Our machine builders need an AC servo motor of 750 W for feed axes and small robots. It runs from a separate servo drive, and we want to build it ourselves.

1. Output: 2.39 N m continuous at 3000 rpm in 40 °C air, 7.16 N m peak for 3 s, and up to 5000 rpm at lower torque. The drive gives three phases at 200 to 230 V.
2. Machine seat: 80 mm square, a 70 H7 recess 4 mm deep, and four M6 screws on a 90 mm circle. Their 10 mm heads go in from the motor's side.
3. Couplings: 19 mm bore, 6 mm key 25 mm long, shaft end 35 mm from the seat, M6 thread in the end.
4. Shaft load: 335 N radial at the middle of the shaft end and 167 N axial either way, for 20,000 h at 3000 rpm.
5. Position: 20 bits, absolute within a turn, over RS-485 at 5 V.
6. Room: 155 mm behind the seat and 45 mm from the axis sideways. One side allows 80 mm, including the cables' first bend.
7. Mass up to 3.2 kg; rotor inertia up to 1.5 kg cm².
8. IP65, shaft outlet included. The plugs lie in a dry duct.
9. The machine's harness ends 200 mm from the motor, in Mini Universal MATE-N-LOK connectors: 4 ways for power, 9 for position.
10. A damaged cable must be replaceable without touching the rotor or realigning the position signal.
11. No holding brake; vertical axes have their own.
12. 50,000 a year, at a works cost of 85 euros.

We are a mid-sized motor works with board assembly, moulding, machining, winding and presswork. Forges, foundries, sintering houses, extruders, sheet-metal shops, rubber moulders and the usual trade suppliers are within reach.

# The design

## What the shaft load and the drive ask for

The radial load acts 17.5 mm ahead of the mounting face. With bearing centres 10.5 and 93.5 mm behind it, the front bearing carries 335 × 111/83 = 448 N and the rear one 113 N. The front bearing must also hold the shaft against 167 N both ways.

At 5000 rpm the back EMF must stay under the 200 V supply. I aim for 34 V per 1000 rpm between lines, which gives 170 V at top speed and 0.56 N m/A. Rated torque then takes 4.3 A, and peak torque about 13 A.

## Main choices

| Question | Chosen | Rejected |
|---|---|---|
| Teeth and poles | 12 and 10, winding factor 0.933 | 12 and 8: factor 0.866, so 16% more copper loss for the same torque |
| Stator | Twelve separate teeth, wound in the open | One-piece ring: slot openings of 1.9 mm and coils 1.0 mm apart leave a winding needle no lane |
| Body | Aluminium, cross-shaped section | Full square: covers the M6 heads. Round, 79 mm: no room for tie screws outside the stator |
| Position | Optical disc | Magnetic chip: cheaper, but its error is far above a 20-bit step of 1.2 arc seconds |
| Cables | Flying leads with plugs | Sockets on the body: the harness ends 200 mm away |

A steel body of the same section would add about 0.48 kg to a motor of 2.8 kg and break the mass limit.

## Torque from a 45 mm stack

The stator is 76 mm outside and 43 mm in the bore. The rotor is 42 mm over its band, which leaves a 0.5 mm gap. I estimate 0.37 mWb per pole from 3 mm NdFeB magnets. Each phase has four coils of 39 turns in series: 156 × 0.37 mWb × 0.933 × 524 rad/s × √1.5 = 34.5 V at 1000 rpm, close to the aim.

A phase has 18.8 m of 0.8 mm wire, or 0.65 ohm cold. Three phases at 4.3 A lose 36 W cold and about 52 W at 130 °C. This heat leaves through the housing, so the stator needs firm contact all round.

The cost aim settles the steel. At 417 Hz and top speed, 0.35 mm sheet would lose less, but ordinary 0.5 mm M400-50A costs less and serves both rotor and stator.

At 5000 rpm a 4.8 g magnet pulls outward with 25 N. Ten in a row put 40 N of hoop tension on a 0.25 × 22.3 mm strip of glass band, which is 7 MPa. Ribs on the core keep the magnets from sliding round.

## Holding a steel stator in an aluminium body

Aluminium grows away from steel by about 0.065 mm across 76 mm when both go from 20 to 98 °C. The welded ring is therefore gauged to 76.09 mm, 0/+0.02, for a JS6 bore. That gives 0.08 to 0.12 mm of interference cold and 0.015 mm hot at the least. Even 14 MPa of hoop stress in a 1.5 mm wall presses with 0.55 MPa, enough to hold over 20 N m at a friction of 0.1. A 2 mm pin clocks the stator and backs up the grip.

The tight end of the fit stays open. Mean hoop stress is 0.12/76 × 69 GPa = 109 MPa. The same pull runs through thick and thin wall, so the 1.5 mm corners carry roughly twice the mean, above the 170 MPa at which 6063-T6 may yield. A stronger alloy, or a lighter fit that still grips hot, has to be worked out before release.

The body is clamped between its ends by four M3 tie screws. At 0.6 N m each pulls about 1 kN, so a friction of 0.1 at a radius of about 40 mm holds some 16 N m against the 7.16 N m peak.

## Bearings: fixed in front, free behind

A 6204 in front lies between a shaft collar and a circlip. A steel retainer clamps its outer ring in the flange. A 6202 behind slides in its seat, and a wave washer presses it forward with about 90 N. The 6202 is 35 mm across, so it passes through the 43 mm stator bore with the rotor.

The sliding seat is a steel bushing. A plain aluminium seat would open by 0.03 mm at 98 °C.

The worst axial case is 167 + 90 = 257 N forward. The equivalent load is then about 730 N; with a rating of 12.7 kN the front bearing lasts about 29,000 h. Nominal bending stress in the 20 mm journal is 12 MPa. Even five times that at the circlip's groove is 60 MPa, where C45 bears some 200 MPa in rotating bending, so the coupling sets the shaft's diameter, not its strength.

## Reading the angle behind a hot motor

The glass disc sits on a hub that a screw draws up a 1:10 taper, so there is no play. LED, carrier and board form one read head, which is tested on the bench and slides round the disc from behind. LED and disc alone give no signal, so a sensor sits under the board, 1.1 mm from the glass. The disc has 512 lines, and 20 bits take 2048 steps in each, or 11 bits; the converter on the board splits a line into 13 bits. A controller keeps the stored angle and answers the drive through an RS-485 transceiver. The disc's angle to the magnets is measured once and stored on the board.

## Leads that can be changed

Phase wires end in a latching plug that passes through a window into the motor. With the power box off, the plug unlatches, the earth screw comes out, and the whole lead is free. A crimped ferrule in the box takes pull and twist. The encoder lead unplugs from its board once the rear cover is off, and the disc and read head stay put.

O-rings seal three spigots, a lip seal the shaft, a gasket and a bush the power box, and a gland the encoder lead. Screws whose holes lead inside have sealing washers.

## Materials and processes at 50,000 a year

| Pieces | Material | Process | What it asks of the shape |
|---|---|---|---|
| Housing | 6063-T6 | Extruded, sawn, bored | One section; screw channels come free |
| Front flange, rear shield | A380 | Die cast, turned | Draft, ribs, even walls |
| Encoder cover, both cable boxes | PBT-GF30 V0 | Moulded | Draft, cored bars |
| Tooth insulators | PBT-GF30 V0 | Moulded | One shape for both ends |
| Encoder carrier | PPS-GF40 | Moulded | Straight pull |
| Shaft | C45 | Turned, ground | Diameters fall from the collar both ways |
| Encoder hub | 6061-T6 | Turned | Taper and disc seat in one chucking |
| Rotor and stator sheets | M400-50A, 0.5 mm | Stamped, locked in the die | Half-sheared pegs |
| Retainer; balance plates | S235; brass | Stamped | Flat |
| Bearing bushing | S355 | Turned | Bore finished in the shield |
| Gasket; cable bush | NBR | Die cut; moulded | – |
| Connection board; encoder board | FR4 | Etched, soldered | – |

Bearings, seals, magnets, code disc, LED, chips, screws, leads and plugs are bought.

## Order of building

1. Insulate and wind the teeth, weld them to a ring, solder on the connection board, dip in resin and bake.
2. Heat the housing to 170 °C and drop the stator in to its shoulder.
3. Screw flange, front bearing and retainer together on the bench, then press them on the finished rotor.
4. Guide the rotor in from the front, fit the shield, tighten the tie screws and press in the shaft seal.
5. Connect the power lead and fit its box.
6. Fit the disc and read head, calibrate, then close the cover.

## Check against the brief

| Target | Verdict |
|---|---|
| Continuous torque at 40 °C | To be tested; 52 W of copper loss, with iron loss and temperature rise still to be worked out |
| Peak torque | To be tested; about 13 A for 3 s through contacts rated 9.5 A, so their maker must first be asked for a short-time limit |
| 5000 rpm | Back EMF fits: about 173 V against 200 V; the torque left at that speed is to be tested |
| Seat and coupling | Met: pilot 69.98 mm and 3 mm high, shaft 18.99 mm, key 6 × 25 mm, tip 35 mm from the seat; M6 heads clear the body by 0.5 mm |
| 20,000 h under load | Bearing fatigue met by calculation: about 29,000 h; life of grease and shaft seal to be tested |
| 20 bits, RS-485 | To be tested; 512 lines × 2048 steps give 20 bits on paper. The board carries its sensor and interface chips; its copper tracks and small parts are not in the program |
| Room | Met: 138 of 155 mm long, 40.1 of 45 mm sideways over the labels (loose leads not counted). Not yet shown on the cable side: about 69 mm over the encoder lead as laid in a tight first bend, and 77 mm with a bend radius of four cable diameters. The 80 mm allow 4.7, so the cable's least radius has to be confirmed. The power lead is drawn looping ahead of the seat, and must be laid behind it |
| Mass | Met: 2.8 kg against 3.2 kg |
| Inertia | About 1.1 kg cm² estimated; to be tested |
| IP65 | To be tested; the plugs are unsealed |
| Harness | Met: matching plugs on leads longer than 200 mm |
| Lead change | Met for the power lead. For the encoder lead, disc and read head stay put, but the cover slides back to about 161 mm, so in 155 mm of room the motor must first come off its seat, which pulls the shaft out of its coupling: missed. This lead needs a plug joint in the encoder box, within reach while the rear cover stays on; whether it fits there with the 3 mm left between 77 and 80 mm has to be worked out. The model below still lacks that joint, and can't be released without it |
| No brake | Met |
| 85 euros | Not costed, and due before release; 0.5 mm sheet, open winding, the extrusion and moulded covers serve it |

Weak spots: the housing's thin corners at the tightest fit, and the missing winding sensor, which leaves overload protection to the drive. The buyer still has to say whether the drive's trip can be set for this winding; if not, the motor needs a sensor. The header's pins also run 1.2 mm from the glass disc, so their length must be gauged.

design.py (build123d, millimetres) builds the pieces and their assembly, and ends with product, the parts list, where each made piece names the folder of its shop programs. Its other words: bodies: what moves as one, the first standing still; joins: how the copies of a body hold; joints: a tree, each at 0 in the pose drawn; flexible: thin and springy; cables: drawn only; order: each copy with the way it comes from, and how far; show: about six seconds of the product at work; stands: false if it is held, hung or bolted down; mounted: what a wall, door or bench holds; part_of: the larger machine; in_place: wound, tied or threaded where it sits; yearly: how many are made in a year; spec: the ratings, loads, sizes and flows of such a product; drives: what moves each axis; tools: tool points with their payload; tolerances: datums, sizes and fits that matter, by piece. Part 1 of 3:

FILE: design.py
"""750 W AC servo motor with an 80 mm flange: 12 teeth, 10 poles, 20-bit optical encoder, flying leads."""
from math import atan2, cos, degrees, hypot, radians, sin, sqrt, tan

from build123d import *


# Round pieces are drawn about z, which runs rearward along the shaft, with y up.
# A name that ends in _AT is a station: a distance behind the mounting face.

# Body
FRAME, BAR, BODY_D, EDGE_R, ROOT_R = 80, 52, 79, 2, 3  # the circle clears the heads of the M6 mounting screws by 0.5
HALF = FRAME / 2
HOUSING_AT, SHIELD_AT, COVER_AT, REAR_AT = 8, 97, 101.5, 138
HOUSING_L, SHIELD_T, COVER_L = SHIELD_AT - HOUSING_AT, COVER_AT - SHIELD_AT, REAR_AT - COVER_AT
CORNER_IN, CORNER_OUT = 22, 36
TIE_SPOTS = [(i * CORNER_IN, j * CORNER_OUT) for i in (1, -1) for j in (1, -1)]
COVER_SPOTS = [(y, x) for x, y in TIE_SPOTS]
DOWEL_SPOT, DOWEL_D, DOWEL_L, DOWEL_PROUD, DOWEL_DEPTH, DOWEL_SLIP = (37, -16), 2, 8, 3, 3.5, 2.2
CHANNEL_D = 3.6
LEAD_IN, EDGE_BREAK, CORNER_R, CAST_DRAFT, CORE_DRAFT, MOULD_DRAFT = 0.5, 0.3, 0.5, 1.5, 3, 0.6
GATE_ROOM, GATE_POCKET = 0.6, (3, 4)  # room for the stub that a gate leaves on a moulding
PITCH = {2.5: 0.45, 3: 0.5, 6: 1, 8: 1}
CLEAR = {2.5: 2.9, 3: 3.4, 8: 8.2}
WASHER_T = 0.5  # sealing washers under the screws whose holes lead inside

# Spigots and their O-rings
END_BORE, STATOR_BORE, SPIGOT_PLAY, COVER_PLAY, SPIGOT_L, SPIGOT_WALL = 75, 76, 0.04, 0.35, 5.5, 3.5
CORD, GROOVE_W, GROOVE_DEPTH, GROOVE_FROM = 1.5, 2, 1.2, 1.5
SMALL_RING, LARGE_RING = 72, 73
RING_LEAD, RING_LEAD_L = 0.6, 1.3  # a bore's mouth is 1.2 wider than the bore, a ring in its groove 0.6

FLANGE_R, BOLT_CIRCLE, BOLT_D, PILOT_D, PILOT_H = 5.5, 90, 6.6, 69.98, 3
STEP_DS, STEP_H = (65, 51.5), 0.2  # both steps lie within the pilot's height, and rise at 45 degrees
NOSE_AT = -PILOT_H
FRONT_CIRCLE, FRONT_CBORE, FRONT_SEAT_AT = 58, 6, 1.3
SEAL_D, SEAL_W, SEAL_AT = 30, 4.5, -2.9
DISH_AT, DISH_R, FRONT_HUB_D, BOSS_D, WEB_BORE, RELIEF_D, RELIEF_H = 1.5, 1.5, 53, 7, 28.4, 41, 0.5
RIB_ON, RIB_L, RIB_T, RIB_H, RIB_R, PAD_W, PAD_H = 30, 11, 2, 8, 0.8, 9.5, 4
TIE_L, TIE_TAP, TIE_DRILL = 95, 5.5, 6.5

# Bearings (bore, outside, width, inner ring's outside) and what holds them
FRONT_BEARING, FRONT_BEARING_AT = (20, 47, 14, 28.6), 3.5
REAR_BEARING, REAR_BEARING_AT = (15, 35, 11, 21.4), 88
BALL_SHARE, SHAFT_FIT, FRONT_SEAT_D, REAR_SEAT_D = 0.15, 0.01, 47.01, 35.01
BUSHING_BORE, BUSHING_FIT, BUSHING_L = 38, 0.06, 11.5  # the sliding bearing's seat is steel, and its bore is sized last, in the shield
RETAINER_AT = FRONT_BEARING_AT + FRONT_BEARING[2]
RETAINER_OD, RETAINER_ID, RETAINER_T, RETAINER_GAP = 67, 41, 4, 0.2  # the gap outlasts a ring that is 0.12 under its width
RETAINER_PIN_SPOTS, PIN_BOSS_D = [(FRONT_CIRCLE / 2, 0), (-FRONT_CIRCLE / 2, 0)], 6
CLIP_T, CLIP_GROOVE_D, CLIP_GROOVE_W = 1.2, 19, 1.3  # DIN 471 for a 20 shaft
WAVE_AT, WAVE_H, WAVE_T, WAVE_OD, WAVE_ID = REAR_BEARING_AT + REAR_BEARING[2], 1.5, 0.4, 34.5, 28

# Rear shield, from its seating face
EAR_R, EAR_T, HEAD_ROOM = 3.4, 1.5, 3.2
REAR_HUB_D, REAR_HUB_Z, REAR_DISH_Z, REAR_BORE, REAR_RIB_H, WAVE_POCKET_D = 44, -10, 1.5, 17, 3.5, 35.4
SEAT_Z, SEAT_RIM_Z, SEAT_RIM_D, SEAT_PLAY = 7, 8, 53, 0.1
SHIELD_BOSS_Z, ENCODER_TAP, ENCODER_DRILL = -3, 5.5, 6.5

# Shaft end: 19 h6 x 35 with a DIN 6885 keyway and an M6 centre hole
SHAFT_D, TIP_AT, TIP_CHAMFER = 18.99, -35, 1
SHOULDER_AT, SHOULDER_D, SEAL_LEAD = -5, 19.6, 0.8  # a hub stops on this square shoulder, 2 ahead of the pilot; the cone behind it leads the seal's lip
KEY_W, KEYWAY_W, KEYWAY_L, KEYWAY_DEPTH, KEY_ANGLE = 6, 5.97, 25, 3.5, -128  # the keyway is 6 P9
END_TAP, END_DRILL, END_SINK = 20, 24, 6.8
COLLAR_D, CORE_SEAT_D, NECK_D = 25, 22.04, 19
STUB_AT, STUB_END_AT, STUB_TAP, STUB_DRILL, STUB_SINK = 101, 114, 9.5, 11.5, 3.6

# Stator
TEETH, STACK_AT, STACK_L, SHEET, END_SHEETS = 12, 30, 45, 0.5, 6
SHEETS = round(STACK_L / SHEET)
TOOTH_STEP, FIRST_TOOTH = 360 / TEETH, 50  # the phase header stands over the slot between the second tooth and the third
TOOTH_ANGLES = [FIRST_TOOTH + TOOTH_STEP * k for k in range(TEETH)]
SHRINK_FIT = 0.09  # the housing goes on at 170 C; ring and bore are held close, so that it still grips at 100 C
STATOR_OD, STATOR_ID, TOOTH_W, SLOT_FLOOR, SHOE_ROOT, SHOE_L, SHOE_ANGLE, SLOT_R = STATOR_BORE + SHRINK_FIT, 43, 6, 33.2, 23.2, 1.9, 60, 0.5
TONGUE_ON, TONGUE_R, TONGUE_PLAY, SEAM_NOTCH = 36.2, 0.7, 0.02, 0.5
BACK_GROOVE_W, BACK_GROOVE_FLOOR, STATOR_PIN_ON, STATOR_PIN_L, STATOR_PIN_AT, STATOR_PIN_ANGLE = 2.2, 36.3, 36.4, 4, 72.5, TOOTH_ANGLES[1]
LOCK_D, LOCK_H, TOOTH_LOCKS = 1.5, 0.25, [(26, 0), (33.5, 0)]  # half-sheared pegs that lock the sheets to a pack in the die
APRON_T, APRON_L, END_STEP = 0.8, 2.8, 0.85  # the insulator's apron, which lies in the step that the end sheets leave
FILM, FILM_R, FILM_PLAY, LINER_L, LINER_LIP, FLAP_END, FLAP_PROUD = 0.25, 0.3, 0.03, 44.5, 2.6, 22.6, 5  # the liner laps each apron by 2.5
SADDLE_H, SADDLE_R, CHEEK_H, INNER_CHEEK, OUTER_CHEEK = 1.5, 1.2, 7.4, (1.7, 10.8), (1.4, 17.2)
COIL_STEPS, COIL_BUILDS, WIRE_D, RESIN_SKIN = (23.6, 26, 29.5, 32.6), (2.4, 3.2, 3.9), 0.8, 0.15
BLOCK, BLOCK_H, WIRE_NOTCH_W = (3.3, 6.6), 4.4, 6.2
PIN_SPOT, PIN_W, PIN_L, PIN_DEPTH, PIN_SEAT_D, WRAP_D, WRAPS = (34.6, 1.8), 0.8, 9, 3, 1.05, 1.15, 3  # a square pin, whose corners cut their way into the round seat
RING_BOARD_AT = STACK_AT + STACK_L + CHEEK_H
RING_BOARD_OD, RING_BOARD_ID, BOARD_T, PIN_HOLE = 74, 41, 1.6, 1.35
# Molex Micro-Fit, one row of 3 ways: the header's middle pin, the phases along x, and its sizes from that pin
PHASE_SPOT, PHASES, PHASE_PITCH, PHASE_HOLE, PHASE_PEG_Y, PHASE_PEG_HOLE = (-3, 27), "VWU", 3, 1.02, 4.32, 3
PHASE_HEADER, PHASE_MOUTH, PHASE_NOSE, PHASE_PLUG = (12.65, 9.9, 4.4), 8.92, (8.6, 6.4, 3), (9.85, 7.6, 3.8)
# Each phase is four teeth in series from its lead to the star point; the sign is the way round the tooth
WINDING = {"U": ((1, -1), (0, 1), (7, 1), (6, -1)), "V": ((2, -1), (3, 1), (9, -1), (8, 1)), "W": ((4, 1), (5, -1), (11, 1), (10, -1))}

# Rotor
POLES, ROTOR_OD, BAND_T, MAGNET_T, MAGNET_W, MAGNET_L, MAGNET_ROWS, MAGNET_PLAY = 10, 42, 0.25, 3, 10.2, 22.3, 2, 0.1
CORE_FLAT = ROTOR_OD / 2 - BAND_T - MAGNET_T
CORE_OD, CORE_BORE, LIGHTENING_ON, LIGHTENING_D = 38.8, 22, 14.2, 3
BALANCE_OD, BALANCE_T = 40, 2

# Encoder
CARRIER_AT = SHIELD_AT + SEAT_Z
CARRIER_D, CARRIER_H, CARRIER_WALL, DECK_Z, DECK_EDGE, COLUMN_D = 48, 14, 2, 3.5, -9.8, 5.6
CARRIER_MOUTH, CARRIER_SLIDE, CARRIER_LIFT = 31, 7.5, 1.1  # the read head goes past the disc off centre, and slides under it
ENCODER_SPOTS = [(21, 0), (-21, 0)]
PEG_ON, PEG_ANGLE, LUG_D, PEG_D, PEG_H, PEG_HOLE, FOOT_PEG_D, FOOT_PEG_H = 21, 20, 3.6, 1.5, 1.5, 1.55, 2.1, 0.9
LED_D, LED_H, LED_FLANGE_D, LED_FLANGE_T, LED_LEAD_PITCH, LED_LEAD_L = 4.7, 5.8, 5.4, 0.3, 2.54, 2  # TO-46 can with a collimating lens
TRACK_R, LED_WIRE_SPOT, LED_WIRE_HOLE, LED_PAD_PITCH, LED_PAD_HOLE = 14.5, (0, -19.5), (3.4, 1.4), 2, 0.8
HUB_AT, HUB_L, HUB_D, HUB_DEPTH, HUB_FLANGE_D, HUB_FLANGE_Z, HUB_FLANGE_T = 107.5, 9, 11.94, 7, 20, 6.5, 1
TAPER_D, TAPER = 8, 1 / 10  # at the hub's mouth; the centre screw draws the hub up this taper, so that it has no play
DISC_OD, DISC_ID, DISC_T = 33, 12, 1
ENCODER_BOARD_AT, BOARD_BORE, BOARD_SCREW_HOLE = CARRIER_AT + CARRIER_H, 8, 2.7
HEADER_Y, HEADER_PITCH, HEADER_WAYS, HEADER_HOLE, PLUG_GRIP = 14.5, 2, 5, 0.75, 0.04  # JST PH, side entry
HEADER_TAIL = 0.8  # the most that its pins and their solder stand under the board, where they face the disc
SENSOR_W, CHIP_T = 5, 0.9  # the sensor sits under the board, over the disc's tracks; the other chips sit on top
CONVERTER_W, CONVERTER_SPOT, CONTROLLER_W, CONTROLLER_SPOT, TRANSCEIVER_W, TRANSCEIVER_SPOT = 7, (0, -11), 5, (12, -8), 3, (10, 10)

# Encoder cover and its box
COVER_WALL, COVER_EDGE_R, NOTCH_AT, NOTCH_R = 2.5, 1.2, 134, 3.6
POCKET_WALL, POCKET_FROM, POCKET_R, NOTCH_FLOOR = 1.6, 14, 0.8, 3
BOX_W, BOX_WALL, BOX_R, BOX_DRAFT = 22, 2, 0.6, 1
ENCODER_BOX_AT, ENCODER_BOX_L, ENCODER_BOX_H = 107, 28.5, 11
BOX_SINK, BOX_PLAY, GLAND_BOSS_D, BOX_GROOVE_D, BOX_GROOVE_H, NUT_SEAT_T, NUT_RIB_T = 1, 0.1, 14, 11.8, 1.15, 2, 1.5
GLAND_AT, GLAND_AF, GLAND_H, ENCODER_LEAD_D = 127.5, 11, 6.3, 4.6
GLAND_THREAD, GLAND_NECK, GLAND_NUT_T, GLAND_CORD, GLAND_SEAL_D, GLAND_SEAL_L, GLAND_SEAL_Z = 8, 16, 2.8, 1, 7.5, 4, 1.4
GLAND_GROOVE_D, GLAND_GROOVE_H = GLAND_THREAD + 2.5 * GLAND_CORD, 0.8 * GLAND_CORD

# Power box
POWER_BOX_AT, POWER_BOX_L, POWER_BOX_H = 66, 27.5, 14
GASKET_T, GASKET_GAP, SKIRT_T = 1, 0.8, 0.5
BOX_SCREW_X, BOX_NOTCH_W, BOX_NOTCH_H, BOX_BOSS_R = 8.3, 6, 3.5, 4.2
BOX_SCREW_AT = POWER_BOX_AT + POWER_BOX_L / 2
POWER_LEAD_D, BUSH_R, BUSH_Z = 7, 5.5, 4.7
ARCH_DRAFT = 3  # the mould's halves shut on each other along the sides of the bush's arch
BUSH_COLLAR_W, BUSH_COLLAR_T, BUSH_SQUEEZE = 15, 2, 0.15
FERRULE_AF, FERRULE_L, FERRULE_PLAY, ANCHOR_T, CRADLE_T = 9, 4, 0.2, 1.8, 1.2
OUTLET_AT, OUTLET_W, OUTLET_L, OUTLET_R, CORE_D = 87.5, 11.6, 7.8, 2, 1.8
EARTH_X, EARTH_AT, EARTH_TURN, LUG_T, LOCK_WASHER_T = 5.7, 88, 25, 0.8, 0.4

# Plugs: Mini Universal MATE-N-LOK, 4 and 9 ways
WAY_PITCH, PLUG_BODY_L, TOWER_W, TOWER_L, CONTACT_D, CONTACT_Z, CONTACT_L = 4.14, 11, 3.7, 8.6, 2.4, 4.5, 14.5
SLEEVE_T, SLEEVE_RUNS, SLEEVE_BEND, SLEEVE_TURN, SLEEVE_R, SHORT_SLEEVE_L, SLEEVE_GLUE = 0.7, (20, 29), 18, 186, 25, 20, 0.04

# The leads' jackets, and the corners (x, station, height) of the lines along which they lie
POWER_JACKET_ID, ENCODER_JACKET_ID, SIGNAL_D, LONG_GRIP, SHORT_GRIP = 5, 3.2, 1, 24, 10
POWER_DRAPE = [(5, 29, 86), (11, 7, 88), (4, -9, 95), (-19, -12.5, 98.5), (-38, -7, 93), (-45.5, 11, 78.5), (-48, 52, 46), (-51, 76, 27)]
ENCODER_DRAPE = [(-1, 113, 103), (-11, 56, 106.5), (-19, 28, 106), (-26, 21, 92), (-32, 22, 77), (-43.5, 45, 63.5), (-42, 80, 67), (-40, 135, 73.5)]
SLACK_TURN = [(31, 118, -4), (29, 165, 0), (28, 215, 2), (28, 270, 2), (28, 325, 2), (27, 10, 2), (21, 50, 1)]  # radius, angle, and offset from the gland's station

# Labels
LABEL_T, HOT_LABEL_SIDE, HOT_LABEL_SPOT, HAMMER_LABEL_D, HAMMER_LABEL_SPOT = 0.1, 26, (38, 38), 18.5, (18.5, 38)
RATING_LABEL, RATING_LABEL_AT = (18, 12), 17.5

BASE = (Align.CENTER, Align.CENTER, Align.MIN)
TOP = (Align.CENTER, Align.CENTER, Align.MAX)


def polar(r, angle):
    return r * cos(radians(angle)), r * sin(radians(angle))


def turned(point, angle):
    return polar(hypot(*point), degrees(atan2(point[1], point[0])) + angle)


def lean(height, angle):
    return height * tan(radians(angle))


def tap_drill(d):
    return d - PITCH[d]


def half_section(points, rounded=(), radius=1):
    """A profile of (r, z) points to revolve about z; the corners listed are rounded."""
    with BuildSketch() as section:
        Polygon(*points, align=None)
        if rounded:
            fillet([v for v in section.vertices() if any(hypot(v.X - r, v.Y - z) < 1e-6 for r, z in rounded)], radius)
    return Plane.XZ * section.sketch


def annulus(outside, inside):
    with BuildSketch() as ring:
        Circle(outside / 2)
        Circle(inside / 2, mode=Mode.SUBTRACT)
    return ring.sketch


def drafted(outline, height, angle):
    """A prism on z = 0 whose sides lean in by the draft angle."""
    with BuildPart() as prism:
        extrude(outline, height, dir=(0, 0, 1))
        draft(prism.faces().filter_by(Plane.XY, reverse=True), Plane.XY, angle)
    return prism.part


def cross_section(bars=(0, 90, 180, 270)):
    """The body's outline: bars that stand on a circle."""
    root = sqrt(BODY_D**2 - BAR**2) / 2
    with BuildSketch() as section:
        with BuildLine():
            for here, following in zip(bars, (*bars[1:], bars[0])):
                Polyline(*[turned(p, here) for p in ((root, -BAR / 2), (HALF, -BAR / 2), (HALF, BAR / 2), (root, BAR / 2))])
                RadiusArc(turned((root, BAR / 2), here), turned((root, -BAR / 2), following), -BODY_D / 2)
        make_face()
        fillet([v for v in section.vertices() if hypot(v.X, v.Y) < HALF], ROOT_R)
        fillet([v for v in section.vertices() if hypot(v.X, v.Y) > hypot(HALF, BAR / 2) - 0.1], EDGE_R)
    return section.sketch


def spigot(bore, root, way, play=SPIGOT_PLAY):
    """The outside of a spigot with its O-ring groove, from its root to its end."""
    r, floor = (bore - play) / 2, bore / 2 - GROOVE_DEPTH
    steps = [(r, 0), (r, GROOVE_FROM), (floor, GROOVE_FROM), (floor, GROOVE_FROM + GROOVE_W), (r, GROOVE_FROM + GROOVE_W), (r, SPIGOT_L - LEAD_IN), (r - LEAD_IN, SPIGOT_L)]
    return [(x, root + way * z) for x, z in steps]


# ---------------------------------------------------------------- front flange
FRONT_HUB_END = RETAINER_AT - RETAINER_GAP
PILOT_END = NOSE_AT + 2 * STEP_H
FLANGE_FACE = [(SEAL_D / 2 + EDGE_BREAK, NOSE_AT), (STEP_DS[1] / 2 - STEP_H, NOSE_AT), (STEP_DS[1] / 2, NOSE_AT + STEP_H), (STEP_DS[0] / 2, NOSE_AT + STEP_H),
               (STEP_DS[0] / 2 + STEP_H, PILOT_END), (PILOT_D / 2 - EDGE_BREAK, PILOT_END), (PILOT_D / 2, PILOT_END + EDGE_BREAK), (PILOT_D / 2, 0)]
FLANGE_SPIGOT = spigot(END_BORE, HOUSING_AT, 1)
FLANGE_DISH = [(END_BORE / 2 - SPIGOT_WALL + lean(SPIGOT_L, CORE_DRAFT), HOUSING_AT + SPIGOT_L),
               (END_BORE / 2 - SPIGOT_WALL - lean(HOUSING_AT - DISH_AT, CORE_DRAFT), DISH_AT),
               (FRONT_HUB_D / 2 + lean(FRONT_HUB_END - DISH_AT, CORE_DRAFT), DISH_AT), (FRONT_HUB_D / 2, FRONT_HUB_END)]
FLANGE_BORE = [(FRONT_SEAT_D / 2 + LEAD_IN, FRONT_HUB_END), (FRONT_SEAT_D / 2, FRONT_HUB_END - LEAD_IN), (FRONT_SEAT_D / 2, FRONT_BEARING_AT),
               (RELIEF_D / 2, FRONT_BEARING_AT), (RELIEF_D / 2, FRONT_BEARING_AT - RELIEF_H), (WEB_BORE / 2, FRONT_BEARING_AT - RELIEF_H), (WEB_BORE / 2, SEAL_AT + SEAL_W)]
SEAL_BORE = [(SEAL_D / 2, SEAL_AT + SEAL_W), (SEAL_D / 2, NOSE_AT + EDGE_BREAK)]


def with_flange_webs(body, stock=0):
    """Four ribs between the bearing hub and the spigot, four pads with a screw boss on each, and two bosses for the retainer's dowels."""
    with BuildPart() as casting:
        add(body)
        for start, width, height in ((0, RIB_T, RIB_H), (45, PAD_W, PAD_H)):
            with BuildSketch(Plane.XY.offset(DISH_AT - LEAD_IN)):
                with PolarLocations(RIB_ON, 4, start):
                    Rectangle(RIB_L, width + 2 * lean(height, CORE_DRAFT))
            extrude(amount=height, taper=CORE_DRAFT)
            fillet(casting.edges(Select.NEW), RIB_R)
        with BuildSketch(Plane.XY.offset(DISH_AT)):
            with PolarLocations(FRONT_CIRCLE / 2, 4, 45):
                Circle(BOSS_D / 2 + lean(FRONT_HUB_END - DISH_AT, CAST_DRAFT))
            with Locations(*RETAINER_PIN_SPOTS):
                Circle(PIN_BOSS_D / 2 + lean(FRONT_HUB_END - DISH_AT, CAST_DRAFT))
        extrude(amount=FRONT_HUB_END + stock - DISH_AT, taper=CAST_DRAFT)
        fillet(casting.edges(Select.NEW), CORNER_R)
    return casting.part


def make_front_flange():
    """The counterbores' mouths and the rear edges of the four free corners are broken too, but drawn square."""
    with BuildPart() as flange:
        with BuildSketch():
            RectangleRounded(FRAME, FRAME, FLANGE_R)
        extrude(amount=HOUSING_AT, taper=BOX_DRAFT)
        chamfer(flange.edges().group_by(Axis.Z)[0], EDGE_BREAK)
        Hole(PILOT_D / 2 - LEAD_IN)
        revolve(half_section([*FLANGE_FACE, *FLANGE_SPIGOT, *FLANGE_DISH, *FLANGE_BORE, *SEAL_BORE], FLANGE_DISH[1:3], DISH_R), Axis.Z)
        add(with_flange_webs(flange.part), mode=Mode.REPLACE)
        with PolarLocations(BOLT_CIRCLE / 2, 4, 45):
            Hole(BOLT_D / 2)
        chamfer(flange.edges(Select.LAST).filter_by(GeomType.CIRCLE), EDGE_BREAK)
        with Locations(Plane.XY.offset(NOSE_AT).reverse()), PolarLocations(FRONT_CIRCLE / 2, 4, 45):
            CounterBoreHole(CLEAR[3] / 2, FRONT_CBORE / 2, FRONT_SEAT_AT - NOSE_AT)
        with Locations(*[(x, y, HOUSING_AT) for x, y in TIE_SPOTS]):
            CounterBoreHole(tap_drill(3) / 2, 3 / 2, TIE_TAP, TIE_DRILL)
        with Locations((*DOWEL_SPOT, HOUSING_AT)):
            Hole(DOWEL_SLIP / 2, DOWEL_DEPTH)
        with Locations(*[(x, y, FRONT_HUB_END) for x, y in RETAINER_PIN_SPOTS]):
            Hole(DOWEL_D / 2, DOWEL_L - DOWEL_PROUD)
    return flange.part


# ---------------------------------------------------------------- housing
SHOULDER_Z = STACK_AT - HOUSING_AT
HOUSING_BORE = [(STATOR_BORE / 2 + RING_LEAD, HOUSING_L), (STATOR_BORE / 2, HOUSING_L - RING_LEAD_L), (STATOR_BORE / 2, SHOULDER_Z),
                (END_BORE / 2, SHOULDER_Z), (END_BORE / 2, RING_LEAD_L), (END_BORE / 2 + RING_LEAD, 0)]


def make_housing():
    with BuildPart() as housing:
        extrude(cross_section(), HOUSING_L)
        revolve(half_section([(0, HOUSING_L), *HOUSING_BORE, (0, 0)]), Axis.Z, mode=Mode.SUBTRACT)
        with Locations(*TIE_SPOTS, *COVER_SPOTS):
            Hole(CHANNEL_D / 2, HOUSING_L, mode=Mode.SUBTRACT)
        with Locations((*DOWEL_SPOT, 0), (*DOWEL_SPOT, HOUSING_L)):
            Cylinder(DOWEL_D / 2, 2 * (DOWEL_L - DOWEL_PROUD + 1), mode=Mode.SUBTRACT)
        with BuildSketch(Plane.XZ.offset(-HALF)):
            with Locations((0, BOX_SCREW_AT - HOUSING_AT)), GridLocations(2 * BOX_SCREW_X, 0, 2, 1):
                Circle(2.5 / 2)
            with Locations((EARTH_X, EARTH_AT - HOUSING_AT)):
                Circle(3 / 2)
            with Locations((PHASE_SPOT[0], OUTLET_AT - HOUSING_AT)):
                RectangleRounded(OUTLET_W, OUTLET_L, OUTLET_R)
        extrude(amount=HALF / 4, mode=Mode.SUBTRACT)
        with Locations(Plane((*polar(STATOR_PIN_ON, STATOR_PIN_ANGLE), STATOR_PIN_AT - HOUSING_AT), z_dir=polar(1, STATOR_PIN_ANGLE))):
            Cylinder(DOWEL_D / 2, 2 * STATOR_PIN_L, align=BASE, mode=Mode.SUBTRACT)
    return housing.part


# ---------------------------------------------------------------- rear shield
WEB_Z = WAVE_AT + WAVE_H - SHIELD_AT
SHIELD_FRONT_SPIGOT, SHIELD_REAR_SPIGOT = spigot(STATOR_BORE, 0, -1), spigot(END_BORE, SHIELD_T, 1, COVER_PLAY)
BUSHING_END = REAR_HUB_Z + BUSHING_L
SHIELD_BORE = [(BUSHING_BORE / 2 + LEAD_IN, REAR_HUB_Z), (BUSHING_BORE / 2, REAR_HUB_Z + LEAD_IN), (BUSHING_BORE / 2, BUSHING_END), (WAVE_POCKET_D / 2, BUSHING_END),
               (WAVE_POCKET_D / 2, WEB_Z), (REAR_BORE / 2, WEB_Z), (REAR_BORE / 2, SEAT_Z)]
SHIELD_SEAT = [((CARRIER_D + SEAT_PLAY) / 2, SEAT_Z), ((CARRIER_D + SEAT_PLAY) / 2, SEAT_RIM_Z - EDGE_BREAK), ((CARRIER_D + SEAT_PLAY) / 2 + EDGE_BREAK, SEAT_RIM_Z)]
SHIELD_REAR_DISH = [(SEAT_RIM_D / 2, SEAT_RIM_Z), (SEAT_RIM_D / 2 + lean(SEAT_RIM_Z - SHIELD_T, CORE_DRAFT), SHIELD_T),
                    (END_BORE / 2 - SPIGOT_WALL, SHIELD_T), (END_BORE / 2 - SPIGOT_WALL + lean(SPIGOT_L, CORE_DRAFT), SHIELD_T + SPIGOT_L)]
SHIELD_FRONT_DISH = [(STATOR_BORE / 2 - SPIGOT_WALL + lean(SPIGOT_L, CORE_DRAFT), -SPIGOT_L), (STATOR_BORE / 2 - SPIGOT_WALL - lean(REAR_DISH_Z, CORE_DRAFT), REAR_DISH_Z),
                     (REAR_HUB_D / 2 + lean(REAR_DISH_Z - REAR_HUB_Z, CORE_DRAFT), REAR_DISH_Z), (REAR_HUB_D / 2, REAR_HUB_Z)]
SHIELD_FILLETS = [*SHIELD_REAR_DISH[1:3], *SHIELD_FRONT_DISH[1:3]]
BUSHING_R = (BUSHING_BORE + BUSHING_FIT) / 2
BUSHING_OUTSIDE = [(BUSHING_R, 0), (BUSHING_R, BUSHING_L - LEAD_IN), (BUSHING_R - LEAD_IN, BUSHING_L)]
BUSHING_INSIDE = [(REAR_SEAT_D / 2, BUSHING_L), (REAR_SEAT_D / 2, LEAD_IN), (REAR_SEAT_D / 2 + LEAD_IN, 0)]
PEG_SPOTS = [polar(PEG_ON, PEG_ANGLE), polar(-PEG_ON, PEG_ANGLE)]


def shield_plate(stock=0):
    """The plate with two side bars, and four thin ears whose screw heads lie in the gap before the cover."""
    with BuildPart() as plate:
        with Locations((0, 0, -stock)):
            add(drafted(cross_section((0, 180)), SHIELD_T + 2 * stock, CAST_DRAFT))
        with BuildSketch(Plane.XY.offset(-stock)):
            for x, y in TIE_SPOTS:
                SlotCenterPoint((0.9 * x, 0.9 * y), (x, y), 2 * EAR_R)
        extrude(amount=EAR_T + stock, taper=CAST_DRAFT)
        with BuildSketch(Plane.XY.offset(EAR_T)):
            with Locations(*TIE_SPOTS):
                Circle(HEAD_ROOM)
        extrude(amount=SHIELD_T, taper=-CORE_DRAFT, mode=Mode.SUBTRACT)
        Hole(END_BORE / 2 - GROOVE_DEPTH)
    return plate.part


def with_shield_webs(body):
    """Bosses under the encoder screws, and four ribs round the hub."""
    with BuildPart() as casting:
        add(body)
        with BuildSketch(Plane.XY.offset(REAR_DISH_Z)):
            with PolarLocations(REAR_HUB_D / 2, len(ENCODER_SPOTS)):
                Circle(COLUMN_D / 2)
        extrude(amount=SHIELD_BOSS_Z - REAR_DISH_Z, taper=CORE_DRAFT)
        fillet(casting.edges(Select.NEW), CORNER_R)
        with BuildSketch(Plane.XY.offset(REAR_DISH_Z).reverse()):
            with PolarLocations((REAR_HUB_D + STATOR_BORE - SPIGOT_WALL) / 4 - 0.5, 4, 45):
                Rectangle((STATOR_BORE - REAR_HUB_D) / 2 - 1, RIB_T + 2 * lean(REAR_RIB_H, CORE_DRAFT))
        extrude(amount=REAR_RIB_H, taper=CORE_DRAFT)
        fillet(casting.edges(Select.NEW), CORNER_R)
    return casting.part


def make_rear_shield():
    with BuildPart() as shield:
        add(shield_plate())
        revolve(half_section([*SHIELD_BORE, *SHIELD_SEAT, *SHIELD_REAR_DISH, *SHIELD_REAR_SPIGOT[::-1], *SHIELD_FRONT_SPIGOT, *SHIELD_FRONT_DISH], SHIELD_FILLETS), Axis.Z)
        add(with_shield_webs(shield.part), mode=Mode.REPLACE)
        for spots, d in ((TIE_SPOTS, CLEAR[3]), (COVER_SPOTS, 3), ([DOWEL_SPOT], DOWEL_SLIP)):
            with Locations(*spots):
                Hole(d / 2, SEAT_Z)
        with Locations(*[(x, y, SEAT_Z) for x, y in ENCODER_SPOTS]):
            CounterBoreHole(tap_drill(2.5) / 2, 2.5 / 2, ENCODER_TAP, ENCODER_DRILL)
        with Locations((*PEG_SPOTS[0], SEAT_Z)):
            Hole(DOWEL_SLIP / 2, 2 * FOOT_PEG_H)
    return shield.part


def make_bearing_bushing():
    """The steel seat of the rear bearing, with its bore as it is finished after it is shrunk into the shield."""
    with BuildPart() as bushing:
        revolve(half_section([*BUSHING_OUTSIDE, *BUSHING_INSIDE]), Axis.Z)
    return bushing.part


# ---------------------------------------------------------------- encoder cover and boxes
# The box stands on the cover's top, which falls rearward with the draft; z is up and y rearward on this plane
BOX_SEAT = Location((0, HALF, 0), (MOULD_DRAFT, 0, 0)) * Location(Plane((0, -BOX_SINK, ENCODER_BOX_AT + ENCODER_BOX_L / 2 - COVER_AT), (-1, 0, 0), (0, 1, 0)))
GLAND_Y = GLAND_AT - ENCODER_BOX_AT - ENCODER_BOX_L / 2


def cover_pockets(turn):
    """Four cores that keep the walls of two opposite bars even."""
    with BuildSketch() as pockets:
        Rectangle(BAR - 2 * POCKET_WALL, FRAME - 2 * POCKET_WALL, rotation=turn)
        Circle(END_BORE / 2 + POCKET_WALL, mode=Mode.SUBTRACT)
        Rectangle(2 * POCKET_FROM, FRAME, rotation=turn, mode=Mode.SUBTRACT)
        fillet(pockets.vertices(), POCKET_R)
    return pockets.sketch


def cover_room():
    """All that is hollow in the cover and opens to the front."""
    with BuildPart() as room:
        r, depth = END_BORE / 2, COVER_L - COVER_WALL
        corner = (r - lean(depth, MOULD_DRAFT), depth)
        revolve(half_section([(0, 0), (r + RING_LEAD, 0), (r, RING_LEAD_L), corner, (0, depth)], [corner]), Axis.Z)
        for turn, reach in ((0, depth), (90, NOTCH_AT - COVER_AT - NOTCH_FLOOR)):
            add([drafted(pocket, reach, MOULD_DRAFT) for pocket in cover_pockets(turn).faces()])
        # A flat seat for the gland's nut, between two ribs that keep it from turning
        with BuildSketch(Plane.XY.offset(depth)):
            with Locations((0, HALF - BOX_SINK - NUT_SEAT_T - lean(depth, MOULD_DRAFT))):
                Rectangle(GLAND_AF + 2 * (BOX_PLAY + NUT_RIB_T), 2 * NUT_SEAT_T)
                Rectangle(GLAND_AF + 2 * BOX_PLAY, GLAND_NUT_T, align=(Align.CENTER, Align.MAX), mode=Mode.SUBTRACT)
        extrude(amount=GLAND_AT - GLAND_BOSS_D / 2 - COVER_AT - depth, taper=MOULD_DRAFT, mode=Mode.SUBTRACT)
    return room.part


def cover_window():
    """The seat for the encoder box, a pocket in its floor under the box's gate, and the hole for the gland."""
    with BuildPart() as window:
        with BuildSketch():
            RectangleRounded(BOX_W + 2 * BOX_PLAY, ENCODER_BOX_L + 2 * BOX_PLAY, BOX_R)
        extrude(amount=2 * BOX_SINK, taper=-BOX_DRAFT)
        with BuildSketch() as pocket:
            with Locations((BOX_W / 2 + BOX_PLAY, 0)):
                Rectangle(*GATE_POCKET, align=(Align.MAX, Align.CENTER))
            fillet(pocket.vertices().group_by(Axis.X)[0], POCKET_R)
        extrude(amount=-GATE_ROOM, taper=BOX_DRAFT)
        with BuildSketch():
            with Locations((0, GLAND_Y)):
                Circle(CLEAR[GLAND_THREAD] / 2 + lean(NUT_SEAT_T, BOX_DRAFT))
        extrude(amount=-NUT_SEAT_T - LEAD_IN, taper=BOX_DRAFT)
    return BOX_SEAT * window.part


def make_encoder_cover():
    with BuildPart() as cover:
        add(drafted(cross_section(), COVER_L, MOULD_DRAFT))
        fillet(cover.edges().group_by(Axis.Z)[-1], COVER_EDGE_R)
        with BuildSketch(Plane.XY.offset(NOTCH_AT - COVER_AT)):
            for x, y in COVER_SPOTS:
                with Locations((x * (1 + NOTCH_R / CORNER_OUT), y * (1 + NOTCH_R / CORNER_IN))):
                    RectangleRounded(4 * NOTCH_R, 4 * NOTCH_R, NOTCH_R)
        extrude(amount=COVER_L / 4, taper=-BOX_DRAFT, mode=Mode.SUBTRACT)
        add(cover_room(), mode=Mode.SUBTRACT)
        with Locations(*COVER_SPOTS):
            Hole(CLEAR[3] / 2, COVER_L)
        add(cover_window(), mode=Mode.SUBTRACT)
    return cover.part


def box_shell(length, height, plan):
    """A box that is open underneath; plan is the outline of its rooms."""
    with BuildPart() as rooms:
        add([drafted(room, height - BOX_WALL, BOX_DRAFT) for room in plan.faces()])
        fillet(rooms.edges().group_by(Axis.Z)[-1], CORNER_R)
    with BuildPart() as shell:
        with BuildSketch():
            RectangleRounded(BOX_W, length, BOX_R + lean(height, BOX_DRAFT))
        extrude(amount=height, taper=BOX_DRAFT)
        fillet(shell.edges().group_by(Axis.Z)[-1], BOX_R / 2)
        add(rooms.part, mode=Mode.SUBTRACT)
    return shell.part


def make_encoder_box():
    """The gland's long thread runs through its boss and the cover's wall, and clamps it into its seat on an O-ring."""
    # A moulding of its own, since no core of the cover could leave it
    with BuildSketch() as plan:
        Rectangle(BOX_W - 2 * BOX_WALL, ENCODER_BOX_L - 2 * BOX_WALL)
        with Locations((0, GLAND_Y)):
            Circle(GLAND_BOSS_D / 2, mode=Mode.SUBTRACT)
        fillet(plan.vertices(), POCKET_R)
    with BuildPart() as box:
        add(box_shell(ENCODER_BOX_L, ENCODER_BOX_H, plan.sketch))
        with BuildSketch(Plane.XY.offset(ENCODER_BOX_H)):
            with Locations((0, GLAND_Y)):
                Circle(CLEAR[GLAND_THREAD] / 2)
        extrude(amount=-ENCODER_BOX_H, taper=-MOULD_DRAFT, mode=Mode.SUBTRACT)
        with Locations((0, GLAND_Y)):
            Cylinder(BOX_GROOVE_D / 2, BOX_GROOVE_H, align=BASE, mode=Mode.SUBTRACT)
    return box.part


def arch(radius, height):
    """The outline of the cable bush, or of a slot for the cable: round above it, with drafted sides down to its foot."""
    with BuildSketch() as outline:
        with BuildLine():
            x, y = polar(radius, ARCH_DRAFT)
            foot = x + lean(height + y, ARCH_DRAFT)
            Polyline((-x, height + y), (-foot, 0), (foot, 0), (x, height + y))
            ThreePointArc((x, height + y), (0, height + radius), (-x, height + y))
        make_face()
    return outline.sketch


# From the power box's front face: the bush, the rib that takes a pull on the lead, the ferrule's cradle, the rib that takes a push
BUSH_L = BOX_WALL + BUSH_COLLAR_T
CRADLE_FROM = BUSH_L + BUSH_SQUEEZE + ANCHOR_T
FERRULE_FROM, CRADLE_L = CRADLE_FROM + FERRULE_PLAY, FERRULE_L + 2 * FERRULE_PLAY


def make_power_box():
    """Its skirt stands on the housing, so that the screws clamp solid and the gasket in the rebate is squeezed by a fifth.
    The lead's hexagonal ferrule lies between two cheeks and two slotted ribs, which take pull, push and twist."""
    front, inside, cheek = -POWER_BOX_L / 2, BOX_W / 2 - BOX_WALL, FERRULE_AF / 2 + FERRULE_PLAY
    behind, rearward = CRADLE_FROM + CRADLE_L + CRADLE_T, (Align.CENTER, Align.MIN)
    with BuildSketch() as plan:
        with Locations((0, front + behind)):
            Rectangle(2 * inside, POWER_BOX_L - BOX_WALL - behind, align=rearward)
        with GridLocations(2 * BOX_SCREW_X, 0, 2, 1):
            Circle(BOX_BOSS_R, mode=Mode.SUBTRACT)
        fillet(plan.vertices(), POCKET_R)
        with Locations((0, front + BOX_WALL)):
            RectangleRounded(2 * inside, BUSH_COLLAR_T + BUSH_SQUEEZE, POCKET_R, align=rearward)
        with Locations((0, front + CRADLE_FROM)):
            RectangleRounded(2 * cheek, CRADLE_L, POCKET_R, align=rearward)
            with GridLocations(inside + cheek + CRADLE_T, 0, 2, 1):
                RectangleRounded(inside - cheek - CRADLE_T, CRADLE_L - LEAD_IN, POCKET_R, align=rearward)
    with BuildPart() as box:
        add(box_shell(POWER_BOX_L, POWER_BOX_H, plan.sketch))
        with BuildSketch():
            RectangleRounded(BOX_W - 2 * SKIRT_T, POWER_BOX_L - 2 * SKIRT_T, CORNER_R)
        extrude(amount=GASKET_GAP, taper=CORE_DRAFT, mode=Mode.SUBTRACT)
        for radius, reach in ((BUSH_R, BOX_WALL), (POWER_LEAD_D / 2 + BOX_PLAY, behind)):
            extrude(Plane.XZ.offset(-front) * arch(radius, GASKET_GAP + BUSH_Z), reach + LEAD_IN, dir=(0, 1, 0), mode=Mode.SUBTRACT)
        with BuildSketch(Plane.XY.offset(POWER_BOX_H - BOX_NOTCH_H)):
            with GridLocations(2 * BOX_SCREW_X + BOX_NOTCH_W, 0, 2, 1):
                SlotOverall(2 * BOX_NOTCH_W, BOX_NOTCH_W)
        notches = extrude(amount=BOX_NOTCH_H, taper=-BOX_DRAFT, mode=Mode.PRIVATE)
        add(notches.fillet(CORNER_R, notches.edges().group_by(Axis.Z)[0]), mode=Mode.SUBTRACT)
        with BuildSketch(Plane.XY.offset(POWER_BOX_H - BOX_NOTCH_H)):
            with GridLocations(2 * BOX_SCREW_X, 0, 2, 1):
                Circle(CLEAR[2.5] / 2)
        extrude(amount=BOX_NOTCH_H - POWER_BOX_H, taper=-MOULD_DRAFT, mode=Mode.SUBTRACT)
    return box.part


def make_cable_bush():
    """Along z from the box's front face inward, y up; drawn as large as it is moulded."""
    with BuildPart() as bush:
        extrude(arch(BUSH_R + BUSH_SQUEEZE, BUSH_Z), BUSH_L, dir=(0, 0, 1))
        with BuildSketch(Plane.XY.offset(BOX_WALL)):
            Rectangle(BUSH_COLLAR_W, POWER_BOX_H - GASKET_GAP - BOX_WALL + BUSH_SQUEEZE, align=(Align.CENTER, Align.MIN))
        extrude(amount=BUSH_COLLAR_T)
        with Locations((0, BUSH_Z)):
            Hole(POWER_LEAD_D / 2 - 2 * BUSH_SQUEEZE, BUSH_L)
    return bush.part


def make_box_gasket():
    """A flat frame; ferrule, plug and earth lug stand in its window."""
    with BuildSketch() as window:
        with Locations((0, CRADLE_FROM - POWER_BOX_L / 2)):
            Rectangle(BOX_W - 2 * (BOX_WALL + BOX_PLAY), POWER_BOX_L - BOX_WALL - BOX_PLAY - CRADLE_FROM, align=(Align.CENTER, Align.MIN))
        with GridLocations(2 * BOX_SCREW_X, 0, 2, 1):
            Circle(BOX_BOSS_R - LEAD_IN, mode=Mode.SUBTRACT)
        fillet(window.vertices(), POCKET_R)
    with BuildPart() as gasket:
        with BuildSketch():
            RectangleRounded(BOX_W - 2 * (SKIRT_T + BOX_PLAY), POWER_BOX_L - 2 * (SKIRT_T + BOX_PLAY), CORNER_R)
            add(window.sketch, mode=Mode.SUBTRACT)
            with GridLocations(2 * BOX_SCREW_X, 0, 2, 1):
                Circle(2.5 / 2 + BOX_PLAY / 2, mode=Mode.SUBTRACT)
        extrude(amount=GASKET_T)
    return gasket.part


# ---------------------------------------------------------------- shaft and rotor
def taper_r(station):
    """The radius of the encoder's taper on the shaft and in the hub."""
    return (TAPER_D - TAPER * (station - HUB_AT)) / 2


CORE_FROM, CORE_TO = STACK_AT - BALANCE_T, STACK_AT + STACK_L + BALANCE_T + 1
FRONT_JOURNAL, REAR_JOURNAL = FRONT_BEARING[0] + SHAFT_FIT, REAR_BEARING[0] + SHAFT_FIT
SHAFT_FRONT = [(SHAFT_D / 2 - TIP_CHAMFER, TIP_AT), (SHAFT_D / 2, TIP_AT + TIP_CHAMFER), (SHAFT_D / 2, SHOULDER_AT), (SHOULDER_D / 2, SHOULDER_AT),
               (FRONT_JOURNAL / 2, SHOULDER_AT + SEAL_LEAD), (FRONT_JOURNAL / 2, RETAINER_AT), (COLLAR_D / 2, RETAINER_AT), (COLLAR_D / 2, CORE_FROM)]
SHAFT_REAR = [(CORE_SEAT_D / 2, CORE_FROM), (CORE_SEAT_D / 2, CORE_TO - LEAD_IN), (CORE_SEAT_D / 2 - LEAD_IN, CORE_TO), (NECK_D / 2, CORE_TO), (NECK_D / 2, REAR_BEARING_AT),
              (REAR_JOURNAL / 2, REAR_BEARING_AT), (REAR_JOURNAL / 2, STUB_AT - LEAD_IN), (REAR_JOURNAL / 2 - LEAD_IN, STUB_AT),
              (taper_r(STUB_AT), STUB_AT), (taper_r(STUB_END_AT - LEAD_IN), STUB_END_AT - LEAD_IN), (taper_r(STUB_END_AT) - LEAD_IN, STUB_END_AT)]
KEYWAY_FLOOR = SHAFT_D / 2 - KEYWAY_DEPTH
ROTOR_LOCKS = [polar(LIGHTENING_ON, (k + 0.5) * 360 / POLES) for k in range(0, POLES, 2)]


def make_shaft():
    with BuildPart() as shaft:
        revolve(half_section([(0, TIP_AT), *SHAFT_FRONT, *SHAFT_REAR, (0, STUB_END_AT)]), Axis.Z)
        with BuildSketch(Plane.XY.offset(FRONT_BEARING_AT - CLIP_GROOVE_W)):
            add(annulus(COLLAR_D, CLIP_GROOVE_D))
        extrude(amount=CLIP_GROOVE_W, mode=Mode.SUBTRACT)
        with BuildSketch(Plane.YZ.offset(KEYWAY_FLOOR)):
            with Locations((0, TIP_AT)):
                SlotOverall(2 * KEYWAY_L, KEYWAY_W, rotation=90)
        extrude(amount=KEY_W, mode=Mode.SUBTRACT)
        with Locations(Plane.XY.offset(TIP_AT).reverse()):
            CounterSinkHole(6 / 2, END_SINK / 2, END_TAP, 60)
            Hole(tap_drill(6) / 2, END_DRILL)
        with Locations((0, 0, STUB_END_AT)):
            CounterSinkHole(3 / 2, STUB_SINK / 2, STUB_TAP, 60)
            Hole(tap_drill(3) / 2, STUB_DRILL)
    return shaft.part


def make_key():
    """From its square end, which is flush with the shaft's tip."""
    with BuildPart() as key:
        with BuildSketch(Plane.YZ):
            SlotOverall(2 * KEYWAY_L, KEY_W, rotation=90)
            split(bisect_by=Plane.XZ, keep=Keep.BOTTOM)
        extrude(amount=KEY_W)
        chamfer(key.edges().filter_by(Plane.YZ), EDGE_BREAK)
    return key.part


def locking_sheet(outline, spots):
    """A lamination with half-sheared pegs on its top, which are pressed into the pits under the next."""
    with BuildPart() as sheet:
        extrude(outline, SHEET, dir=(0, 0, 1))
        with Locations(*spots):
            Cylinder(LOCK_D / 2, SHEET + LOCK_H, align=BASE)
            Cylinder(LOCK_D / 2, LOCK_H, align=BASE, mode=Mode.SUBTRACT)
    return sheet.part


def parting_sheet(outline, spots):
    """The last lamination of a pack: it has holes in place of the pegs, and so parts the pack from the next in the die."""
    with BuildPart() as sheet:
        extrude(outline, SHEET, dir=(0, 0, 1))
        with Locations(*spots):
            Hole(LOCK_D / 2)
    return sheet.part


def rotor_outline():
    with BuildSketch() as outline:
        add(annulus(CORE_OD, CORE_BORE))
        with PolarLocations(CORE_FLAT + MAGNET_T / 2, POLES):
            Rectangle(MAGNET_T, MAGNET_W + MAGNET_PLAY, mode=Mode.SUBTRACT)
        with PolarLocations(LIGHTENING_ON, POLES):
            Circle(LIGHTENING_D / 2, mode=Mode.SUBTRACT)
    return outline.sketch


def make_rotor_lamination():
    return locking_sheet(rotor_outline(), ROTOR_LOCKS)


def make_rotor_parting_lamination():
    return parting_sheet(rotor_outline(), ROTOR_LOCKS)


def make_magnet():
    with BuildPart() as magnet:
        with BuildSketch():
            Circle(CORE_FLAT + MAGNET_T)
            with Locations((CORE_FLAT + MAGNET_T, 0)):
                Rectangle(2 * MAGNET_T, MAGNET_W, mode=Mode.INTERSECT)
        extrude(amount=MAGNET_L)
    return magnet.part


def flat_ring(outside, inside, thickness):
    with BuildPart() as ring:
        extrude(annulus(outside, inside), thickness)
    return ring.part


def make_magnet_band():
    return flat_ring(ROTOR_OD, ROTOR_OD - 2 * BAND_T, STACK_L)


def make_balance_plate():
    return flat_ring(BALANCE_OD, CORE_BORE, BALANCE_T)


def make_bearing_retainer():
    with BuildPart() as retainer:
        extrude(annulus(RETAINER_OD, RETAINER_ID), RETAINER_T)
        with PolarLocations(FRONT_CIRCLE / 2, 4, 45):
            Hole(3 / 2)
        with Locations(*RETAINER_PIN_SPOTS):
            Hole(DOWEL_SLIP / 2)
    return retainer.part


# ---------------------------------------------------------------- stator
PIN_SPOTS = [(PIN_SPOT[0], side * PIN_SPOT[1]) for side in (1, -1)]
PHASE_PINS = [(PHASE_SPOT[0] + (k - 1) * PHASE_PITCH, PHASE_SPOT[1]) for k in range(len(PHASES))]

def tooth_outline(step=0):
    """One tooth with its piece of the yoke, along x, with the slot's walls set back by step. A tongue on one side takes the neighbour's groove,
    a notch at each joint takes the weld, and the groove in its back takes the winder's chuck and the housing's pin."""
    half, floor, back, joint = TOOTH_W / 2 - step, SLOT_FLOOR + step, STATOR_OD / 2, TOOTH_STEP / 2
    root = SHOE_ROOT - lean(step, SHOE_ANGLE / 2)
    shoe = (root - SHOE_L * cos(radians(SHOE_ANGLE)), half + SHOE_L * sin(radians(SHOE_ANGLE)))
    side = [(sqrt((STATOR_ID / 2) ** 2 - shoe[1] ** 2), shoe[1]), shoe, (root, half), (floor, half), (floor, lean(floor, joint)),
            polar(back - SEAM_NOTCH, joint), polar(back, joint - degrees(SEAM_NOTCH / back))]
    other = [(x, -y) for x, y in side]
    with BuildSketch() as outline:
        with BuildLine():
            Polyline(*side)
            ThreePointArc(side[-1], (back, 0), other[-1])
            Polyline(*other[::-1])
            ThreePointArc(other[0], (STATOR_ID / 2, 0), side[0])
        make_face()
        fillet([v for v in outline.vertices() if abs(abs(v.Y) - half) < 0.01], SLOT_R)
        with Locations(polar(TONGUE_ON, joint)):
            Circle(TONGUE_R)
        with Locations(polar(TONGUE_ON, -joint)):
            Circle(TONGUE_R + TONGUE_PLAY, mode=Mode.SUBTRACT)
        with Locations((back, 0)):
            RectangleRounded(2 * (back - BACK_GROOVE_FLOOR), BACK_GROOVE_W, EDGE_BREAK, mode=Mode.SUBTRACT)
    return outline.sketch


def make_stator_lamination():
    return locking_sheet(tooth_outline(), TOOTH_LOCKS)


def make_stator_end_lamination():
    """At both ends of a pack the slot is wider, for the insulator's apron."""
    return locking_sheet(tooth_outline(END_STEP), TOOTH_LOCKS)


def make_stator_parting_lamination():
    return parting_sheet(tooth_outline(END_STEP), TOOTH_LOCKS)


def flap_y(x, inside=0):
    """The back of the liner's flap, beside the middle of the slot."""
    return lean(x, TOOTH_STEP / 2) - (FILM_PLAY + inside) / cos(radians(TOOTH_STEP / 2))


def make_slot_liner():
    """Creased film that wraps one side of a coil: shoe, flank, slot floor, and a flap that is folded shut after winding.
    Two flaps lie between neighbouring phases, and stand out past the stack to part their end turns too."""
    lip = polar(LINER_LIP, 180 - SHOE_ANGLE)
    back = [(SHOE_ROOT + lip[0], TOOTH_W / 2 + lip[1]), (SHOE_ROOT, TOOTH_W / 2), (SLOT_FLOOR, TOOTH_W / 2), (SLOT_FLOOR, flap_y(SLOT_FLOOR)), (FLAP_END, flap_y(FLAP_END))]
    with BuildPart() as liner:
        with BuildSketch() as section:
            with BuildLine():
                FilletPolyline(*back, radius=FILM_R + FILM)
                offset(amount=FILM, side=Side.LEFT)
            make_face()
        extrude(amount=LINER_L / 2, both=True)
        with BuildSketch():
            add(section.sketch)
            Rectangle(2 * COIL_STEPS[-1], 4 * FILM, rotation=TOOTH_STEP / 2, mode=Mode.INTERSECT)
        extrude(amount=STACK_L / 2 + FLAP_PROUD, both=True)
    return liner.part


def make_tooth_insulator():
    """A saddle between two cheeks on the end of a tooth. Its aprons reach into both slots, under the liners; its block holds the two terminal pins."""
    inner, outer = COIL_STEPS[0], COIL_STEPS[-1]
    first, last = inner - INNER_CHEEK[0], outer + OUTER_CHEEK[0]
    with BuildPart() as insulator:
        with BuildSketch(Plane.YZ.offset(inner - LEAD_IN)) as saddle:
            Rectangle(TOOTH_W + 2 * FILM, SADDLE_H, align=(Align.CENTER, Align.MIN))
            fillet(saddle.vertices().group_by(Axis.Y)[-1], SADDLE_R)
        extrude(amount=outer - inner + 2 * LEAD_IN)
        with BuildSketch():
            with Locations(((first + inner) / 2, 0)):
                RectangleRounded(*INNER_CHEEK, EDGE_BREAK)
            with Locations(((outer + last) / 2, 0)), GridLocations(0, (OUTER_CHEEK[1] + WIRE_NOTCH_W) / 2, 1, 2):
                RectangleRounded(OUTER_CHEEK[0], (OUTER_CHEEK[1] - WIRE_NOTCH_W) / 2, EDGE_BREAK)
        extrude(amount=CHEEK_H, taper=MOULD_DRAFT)
        with BuildSketch(mode=Mode.PRIVATE) as block:
            with Locations((outer + BOX_PLAY + BLOCK[0] / 2, 0)):
                RectangleRounded(*BLOCK, CORNER_R)
        add(drafted(block.sketch, BLOCK_H, MOULD_DRAFT))
        with BuildSketch():
            add(tooth_outline())
            add(tooth_outline(APRON_T), mode=Mode.SUBTRACT)
            with Locations(((first + last) / 2, 0)):
                RectangleRounded(last - first, OUTER_CHEEK[1], EDGE_BREAK, mode=Mode.INTERSECT)
        extrude(amount=APRON_L, dir=(0, 0, -1))
        with Locations(*[(x, y, BLOCK_H) for x, y in PIN_SPOTS]):
            Hole(PIN_SEAT_D / 2, PIN_DEPTH)
    return insulator.part


def coil_layer(build):
    """A layer of turns round the tooth, seen along it."""
    width, length = TOOTH_W + 2 * FILM, STACK_L + 2 * SADDLE_H
    with BuildSketch() as layer:
        RectangleRounded(width + 2 * build, length + 2 * build, SADDLE_R + build)
        RectangleRounded(width, length, SADDLE_R, mode=Mode.SUBTRACT)
    return layer.sketch


def make_coil():
    """39 turns, 0.87 over the enamel, in layers of 10, 9, 10, 7 and 3; the winder wraps each end round its pin. The turns are drawn as one solid."""
    with BuildPart() as coil:
        for start, end, build in zip(COIL_STEPS, COIL_STEPS[1:], COIL_BUILDS):
            extrude(Plane.YZ.offset(start) * coil_layer(build), end - start)
        with BuildSketch(Plane.YZ.offset(COIL_STEPS[-1])):
            with Locations(*[(y, STACK_L / 2 + BLOCK_H + 0.6 * WIRE_D) for _, y in PIN_SPOTS]):
                Circle(WIRE_D / 2)
        extrude(amount=PIN_SPOT[0] - (WRAP_D + WIRE_D) / 2 - COIL_STEPS[-1])
        with BuildSketch(Plane.XY.offset(STACK_L / 2 + BLOCK_H)):
            with Locations(*PIN_SPOTS):
                add(annulus(WRAP_D + 2 * WIRE_D, WRAP_D))
        extrude(amount=WRAPS * WIRE_D)
    return coil.part


def make_winding_resin():
    """The cured resin round one coil, up to the liners' flaps; what lies between the turns and on the wraps is not drawn."""
    inner, outer = COIL_STEPS[0], COIL_STEPS[-1]
    with BuildPart() as resin:
        extrude(Plane.YZ.offset(inner) * coil_layer(COIL_BUILDS[-1] + RESIN_SKIN), outer - inner)
        with BuildSketch():
            Polygon(*[(x, side * flap_y(x, FILM)) for x, side in ((FLAP_END, -1), (SLOT_FLOOR, -1), (SLOT_FLOOR, 1), (FLAP_END, 1))], align=None)
        extrude(amount=STACK_L, both=True, mode=Mode.INTERSECT)
        add(make_coil(), mode=Mode.SUBTRACT)
    return resin.part


def make_terminal_pin():
    with BuildPart() as pin:
        Box(PIN_W, PIN_W, PIN_L, align=BASE)
        chamfer(pin.edges().filter_by(Plane.XY), PIN_W / 3)
    return pin.part


def pin_spot(tooth, side):
    return turned((PIN_SPOT[0], side * PIN_SPOT[1]), TOOTH_ANGLES[tooth])


def make_connection_board():
    with BuildPart() as board:
        extrude(annulus(RING_BOARD_OD, RING_BOARD_ID), BOARD_T)
        with Locations(*[pin_spot(k, side) for k in range(TEETH) for side in (1, -1)]):
            Hole(PIN_HOLE / 2)
        with Locations(*PHASE_PINS):
            Hole(PHASE_HOLE / 2)
        with Locations((PHASE_SPOT[0], PHASE_SPOT[1] + PHASE_PEG_Y)):
            Hole(PHASE_PEG_HOLE / 2)
    return board.part


# ---------------------------------------------------------------- encoder
HUB_OUTSIDE = [(HUB_D / 2 - EDGE_BREAK, 0), (HUB_D / 2, EDGE_BREAK), (HUB_D / 2, HUB_FLANGE_Z), (HUB_FLANGE_D / 2, HUB_FLANGE_Z), (HUB_FLANGE_D / 2, HUB_FLANGE_Z + HUB_FLANGE_T),
               (HUB_D / 2, HUB_FLANGE_Z + HUB_FLANGE_T), (HUB_D / 2, HUB_L - EDGE_BREAK), (HUB_D / 2 - EDGE_BREAK, HUB_L)]
HUB_INSIDE = [(CLEAR[3] / 2, HUB_L), (CLEAR[3] / 2, HUB_DEPTH), (taper_r(HUB_AT + HUB_DEPTH), HUB_DEPTH), (taper_r(HUB_AT + EDGE_BREAK), EDGE_BREAK),
              (taper_r(HUB_AT + EDGE_BREAK) + EDGE_BREAK, 0)]
HEADER_PINS = [(((HEADER_WAYS - 1) / 2 - k) * HEADER_PITCH, HEADER_Y) for k in range(HEADER_WAYS)]
LED_PADS = [(LED_WIRE_SPOT[0] + side * LED_PAD_PITCH / 2, LED_WIRE_SPOT[1]) for side in (1, -1)]


def make_encoder_hub():
    with BuildPart() as hub:
        revolve(half_section([*HUB_OUTSIDE, *HUB_INSIDE]), Axis.Z)
    return hub.part


def make_code_disc():
    return flat_ring(DISC_OD, DISC_ID, DISC_T)


def deck_outline(inset):
    """The segment of the carrier that holds the LED."""
    with BuildSketch() as deck:
        Circle(CARRIER_D / 2 - inset)
        with Locations((0, DECK_EDGE - inset + CARRIER_WALL / 4)):
            Rectangle(CARRIER_D, CARRIER_D, align=(Align.CENTER, Align.MAX), mode=Mode.INTERSECT)
        fillet(deck.vertices().group_by(Axis.Y)[-1], CARRIER_WALL / 2)
    return deck.sketch
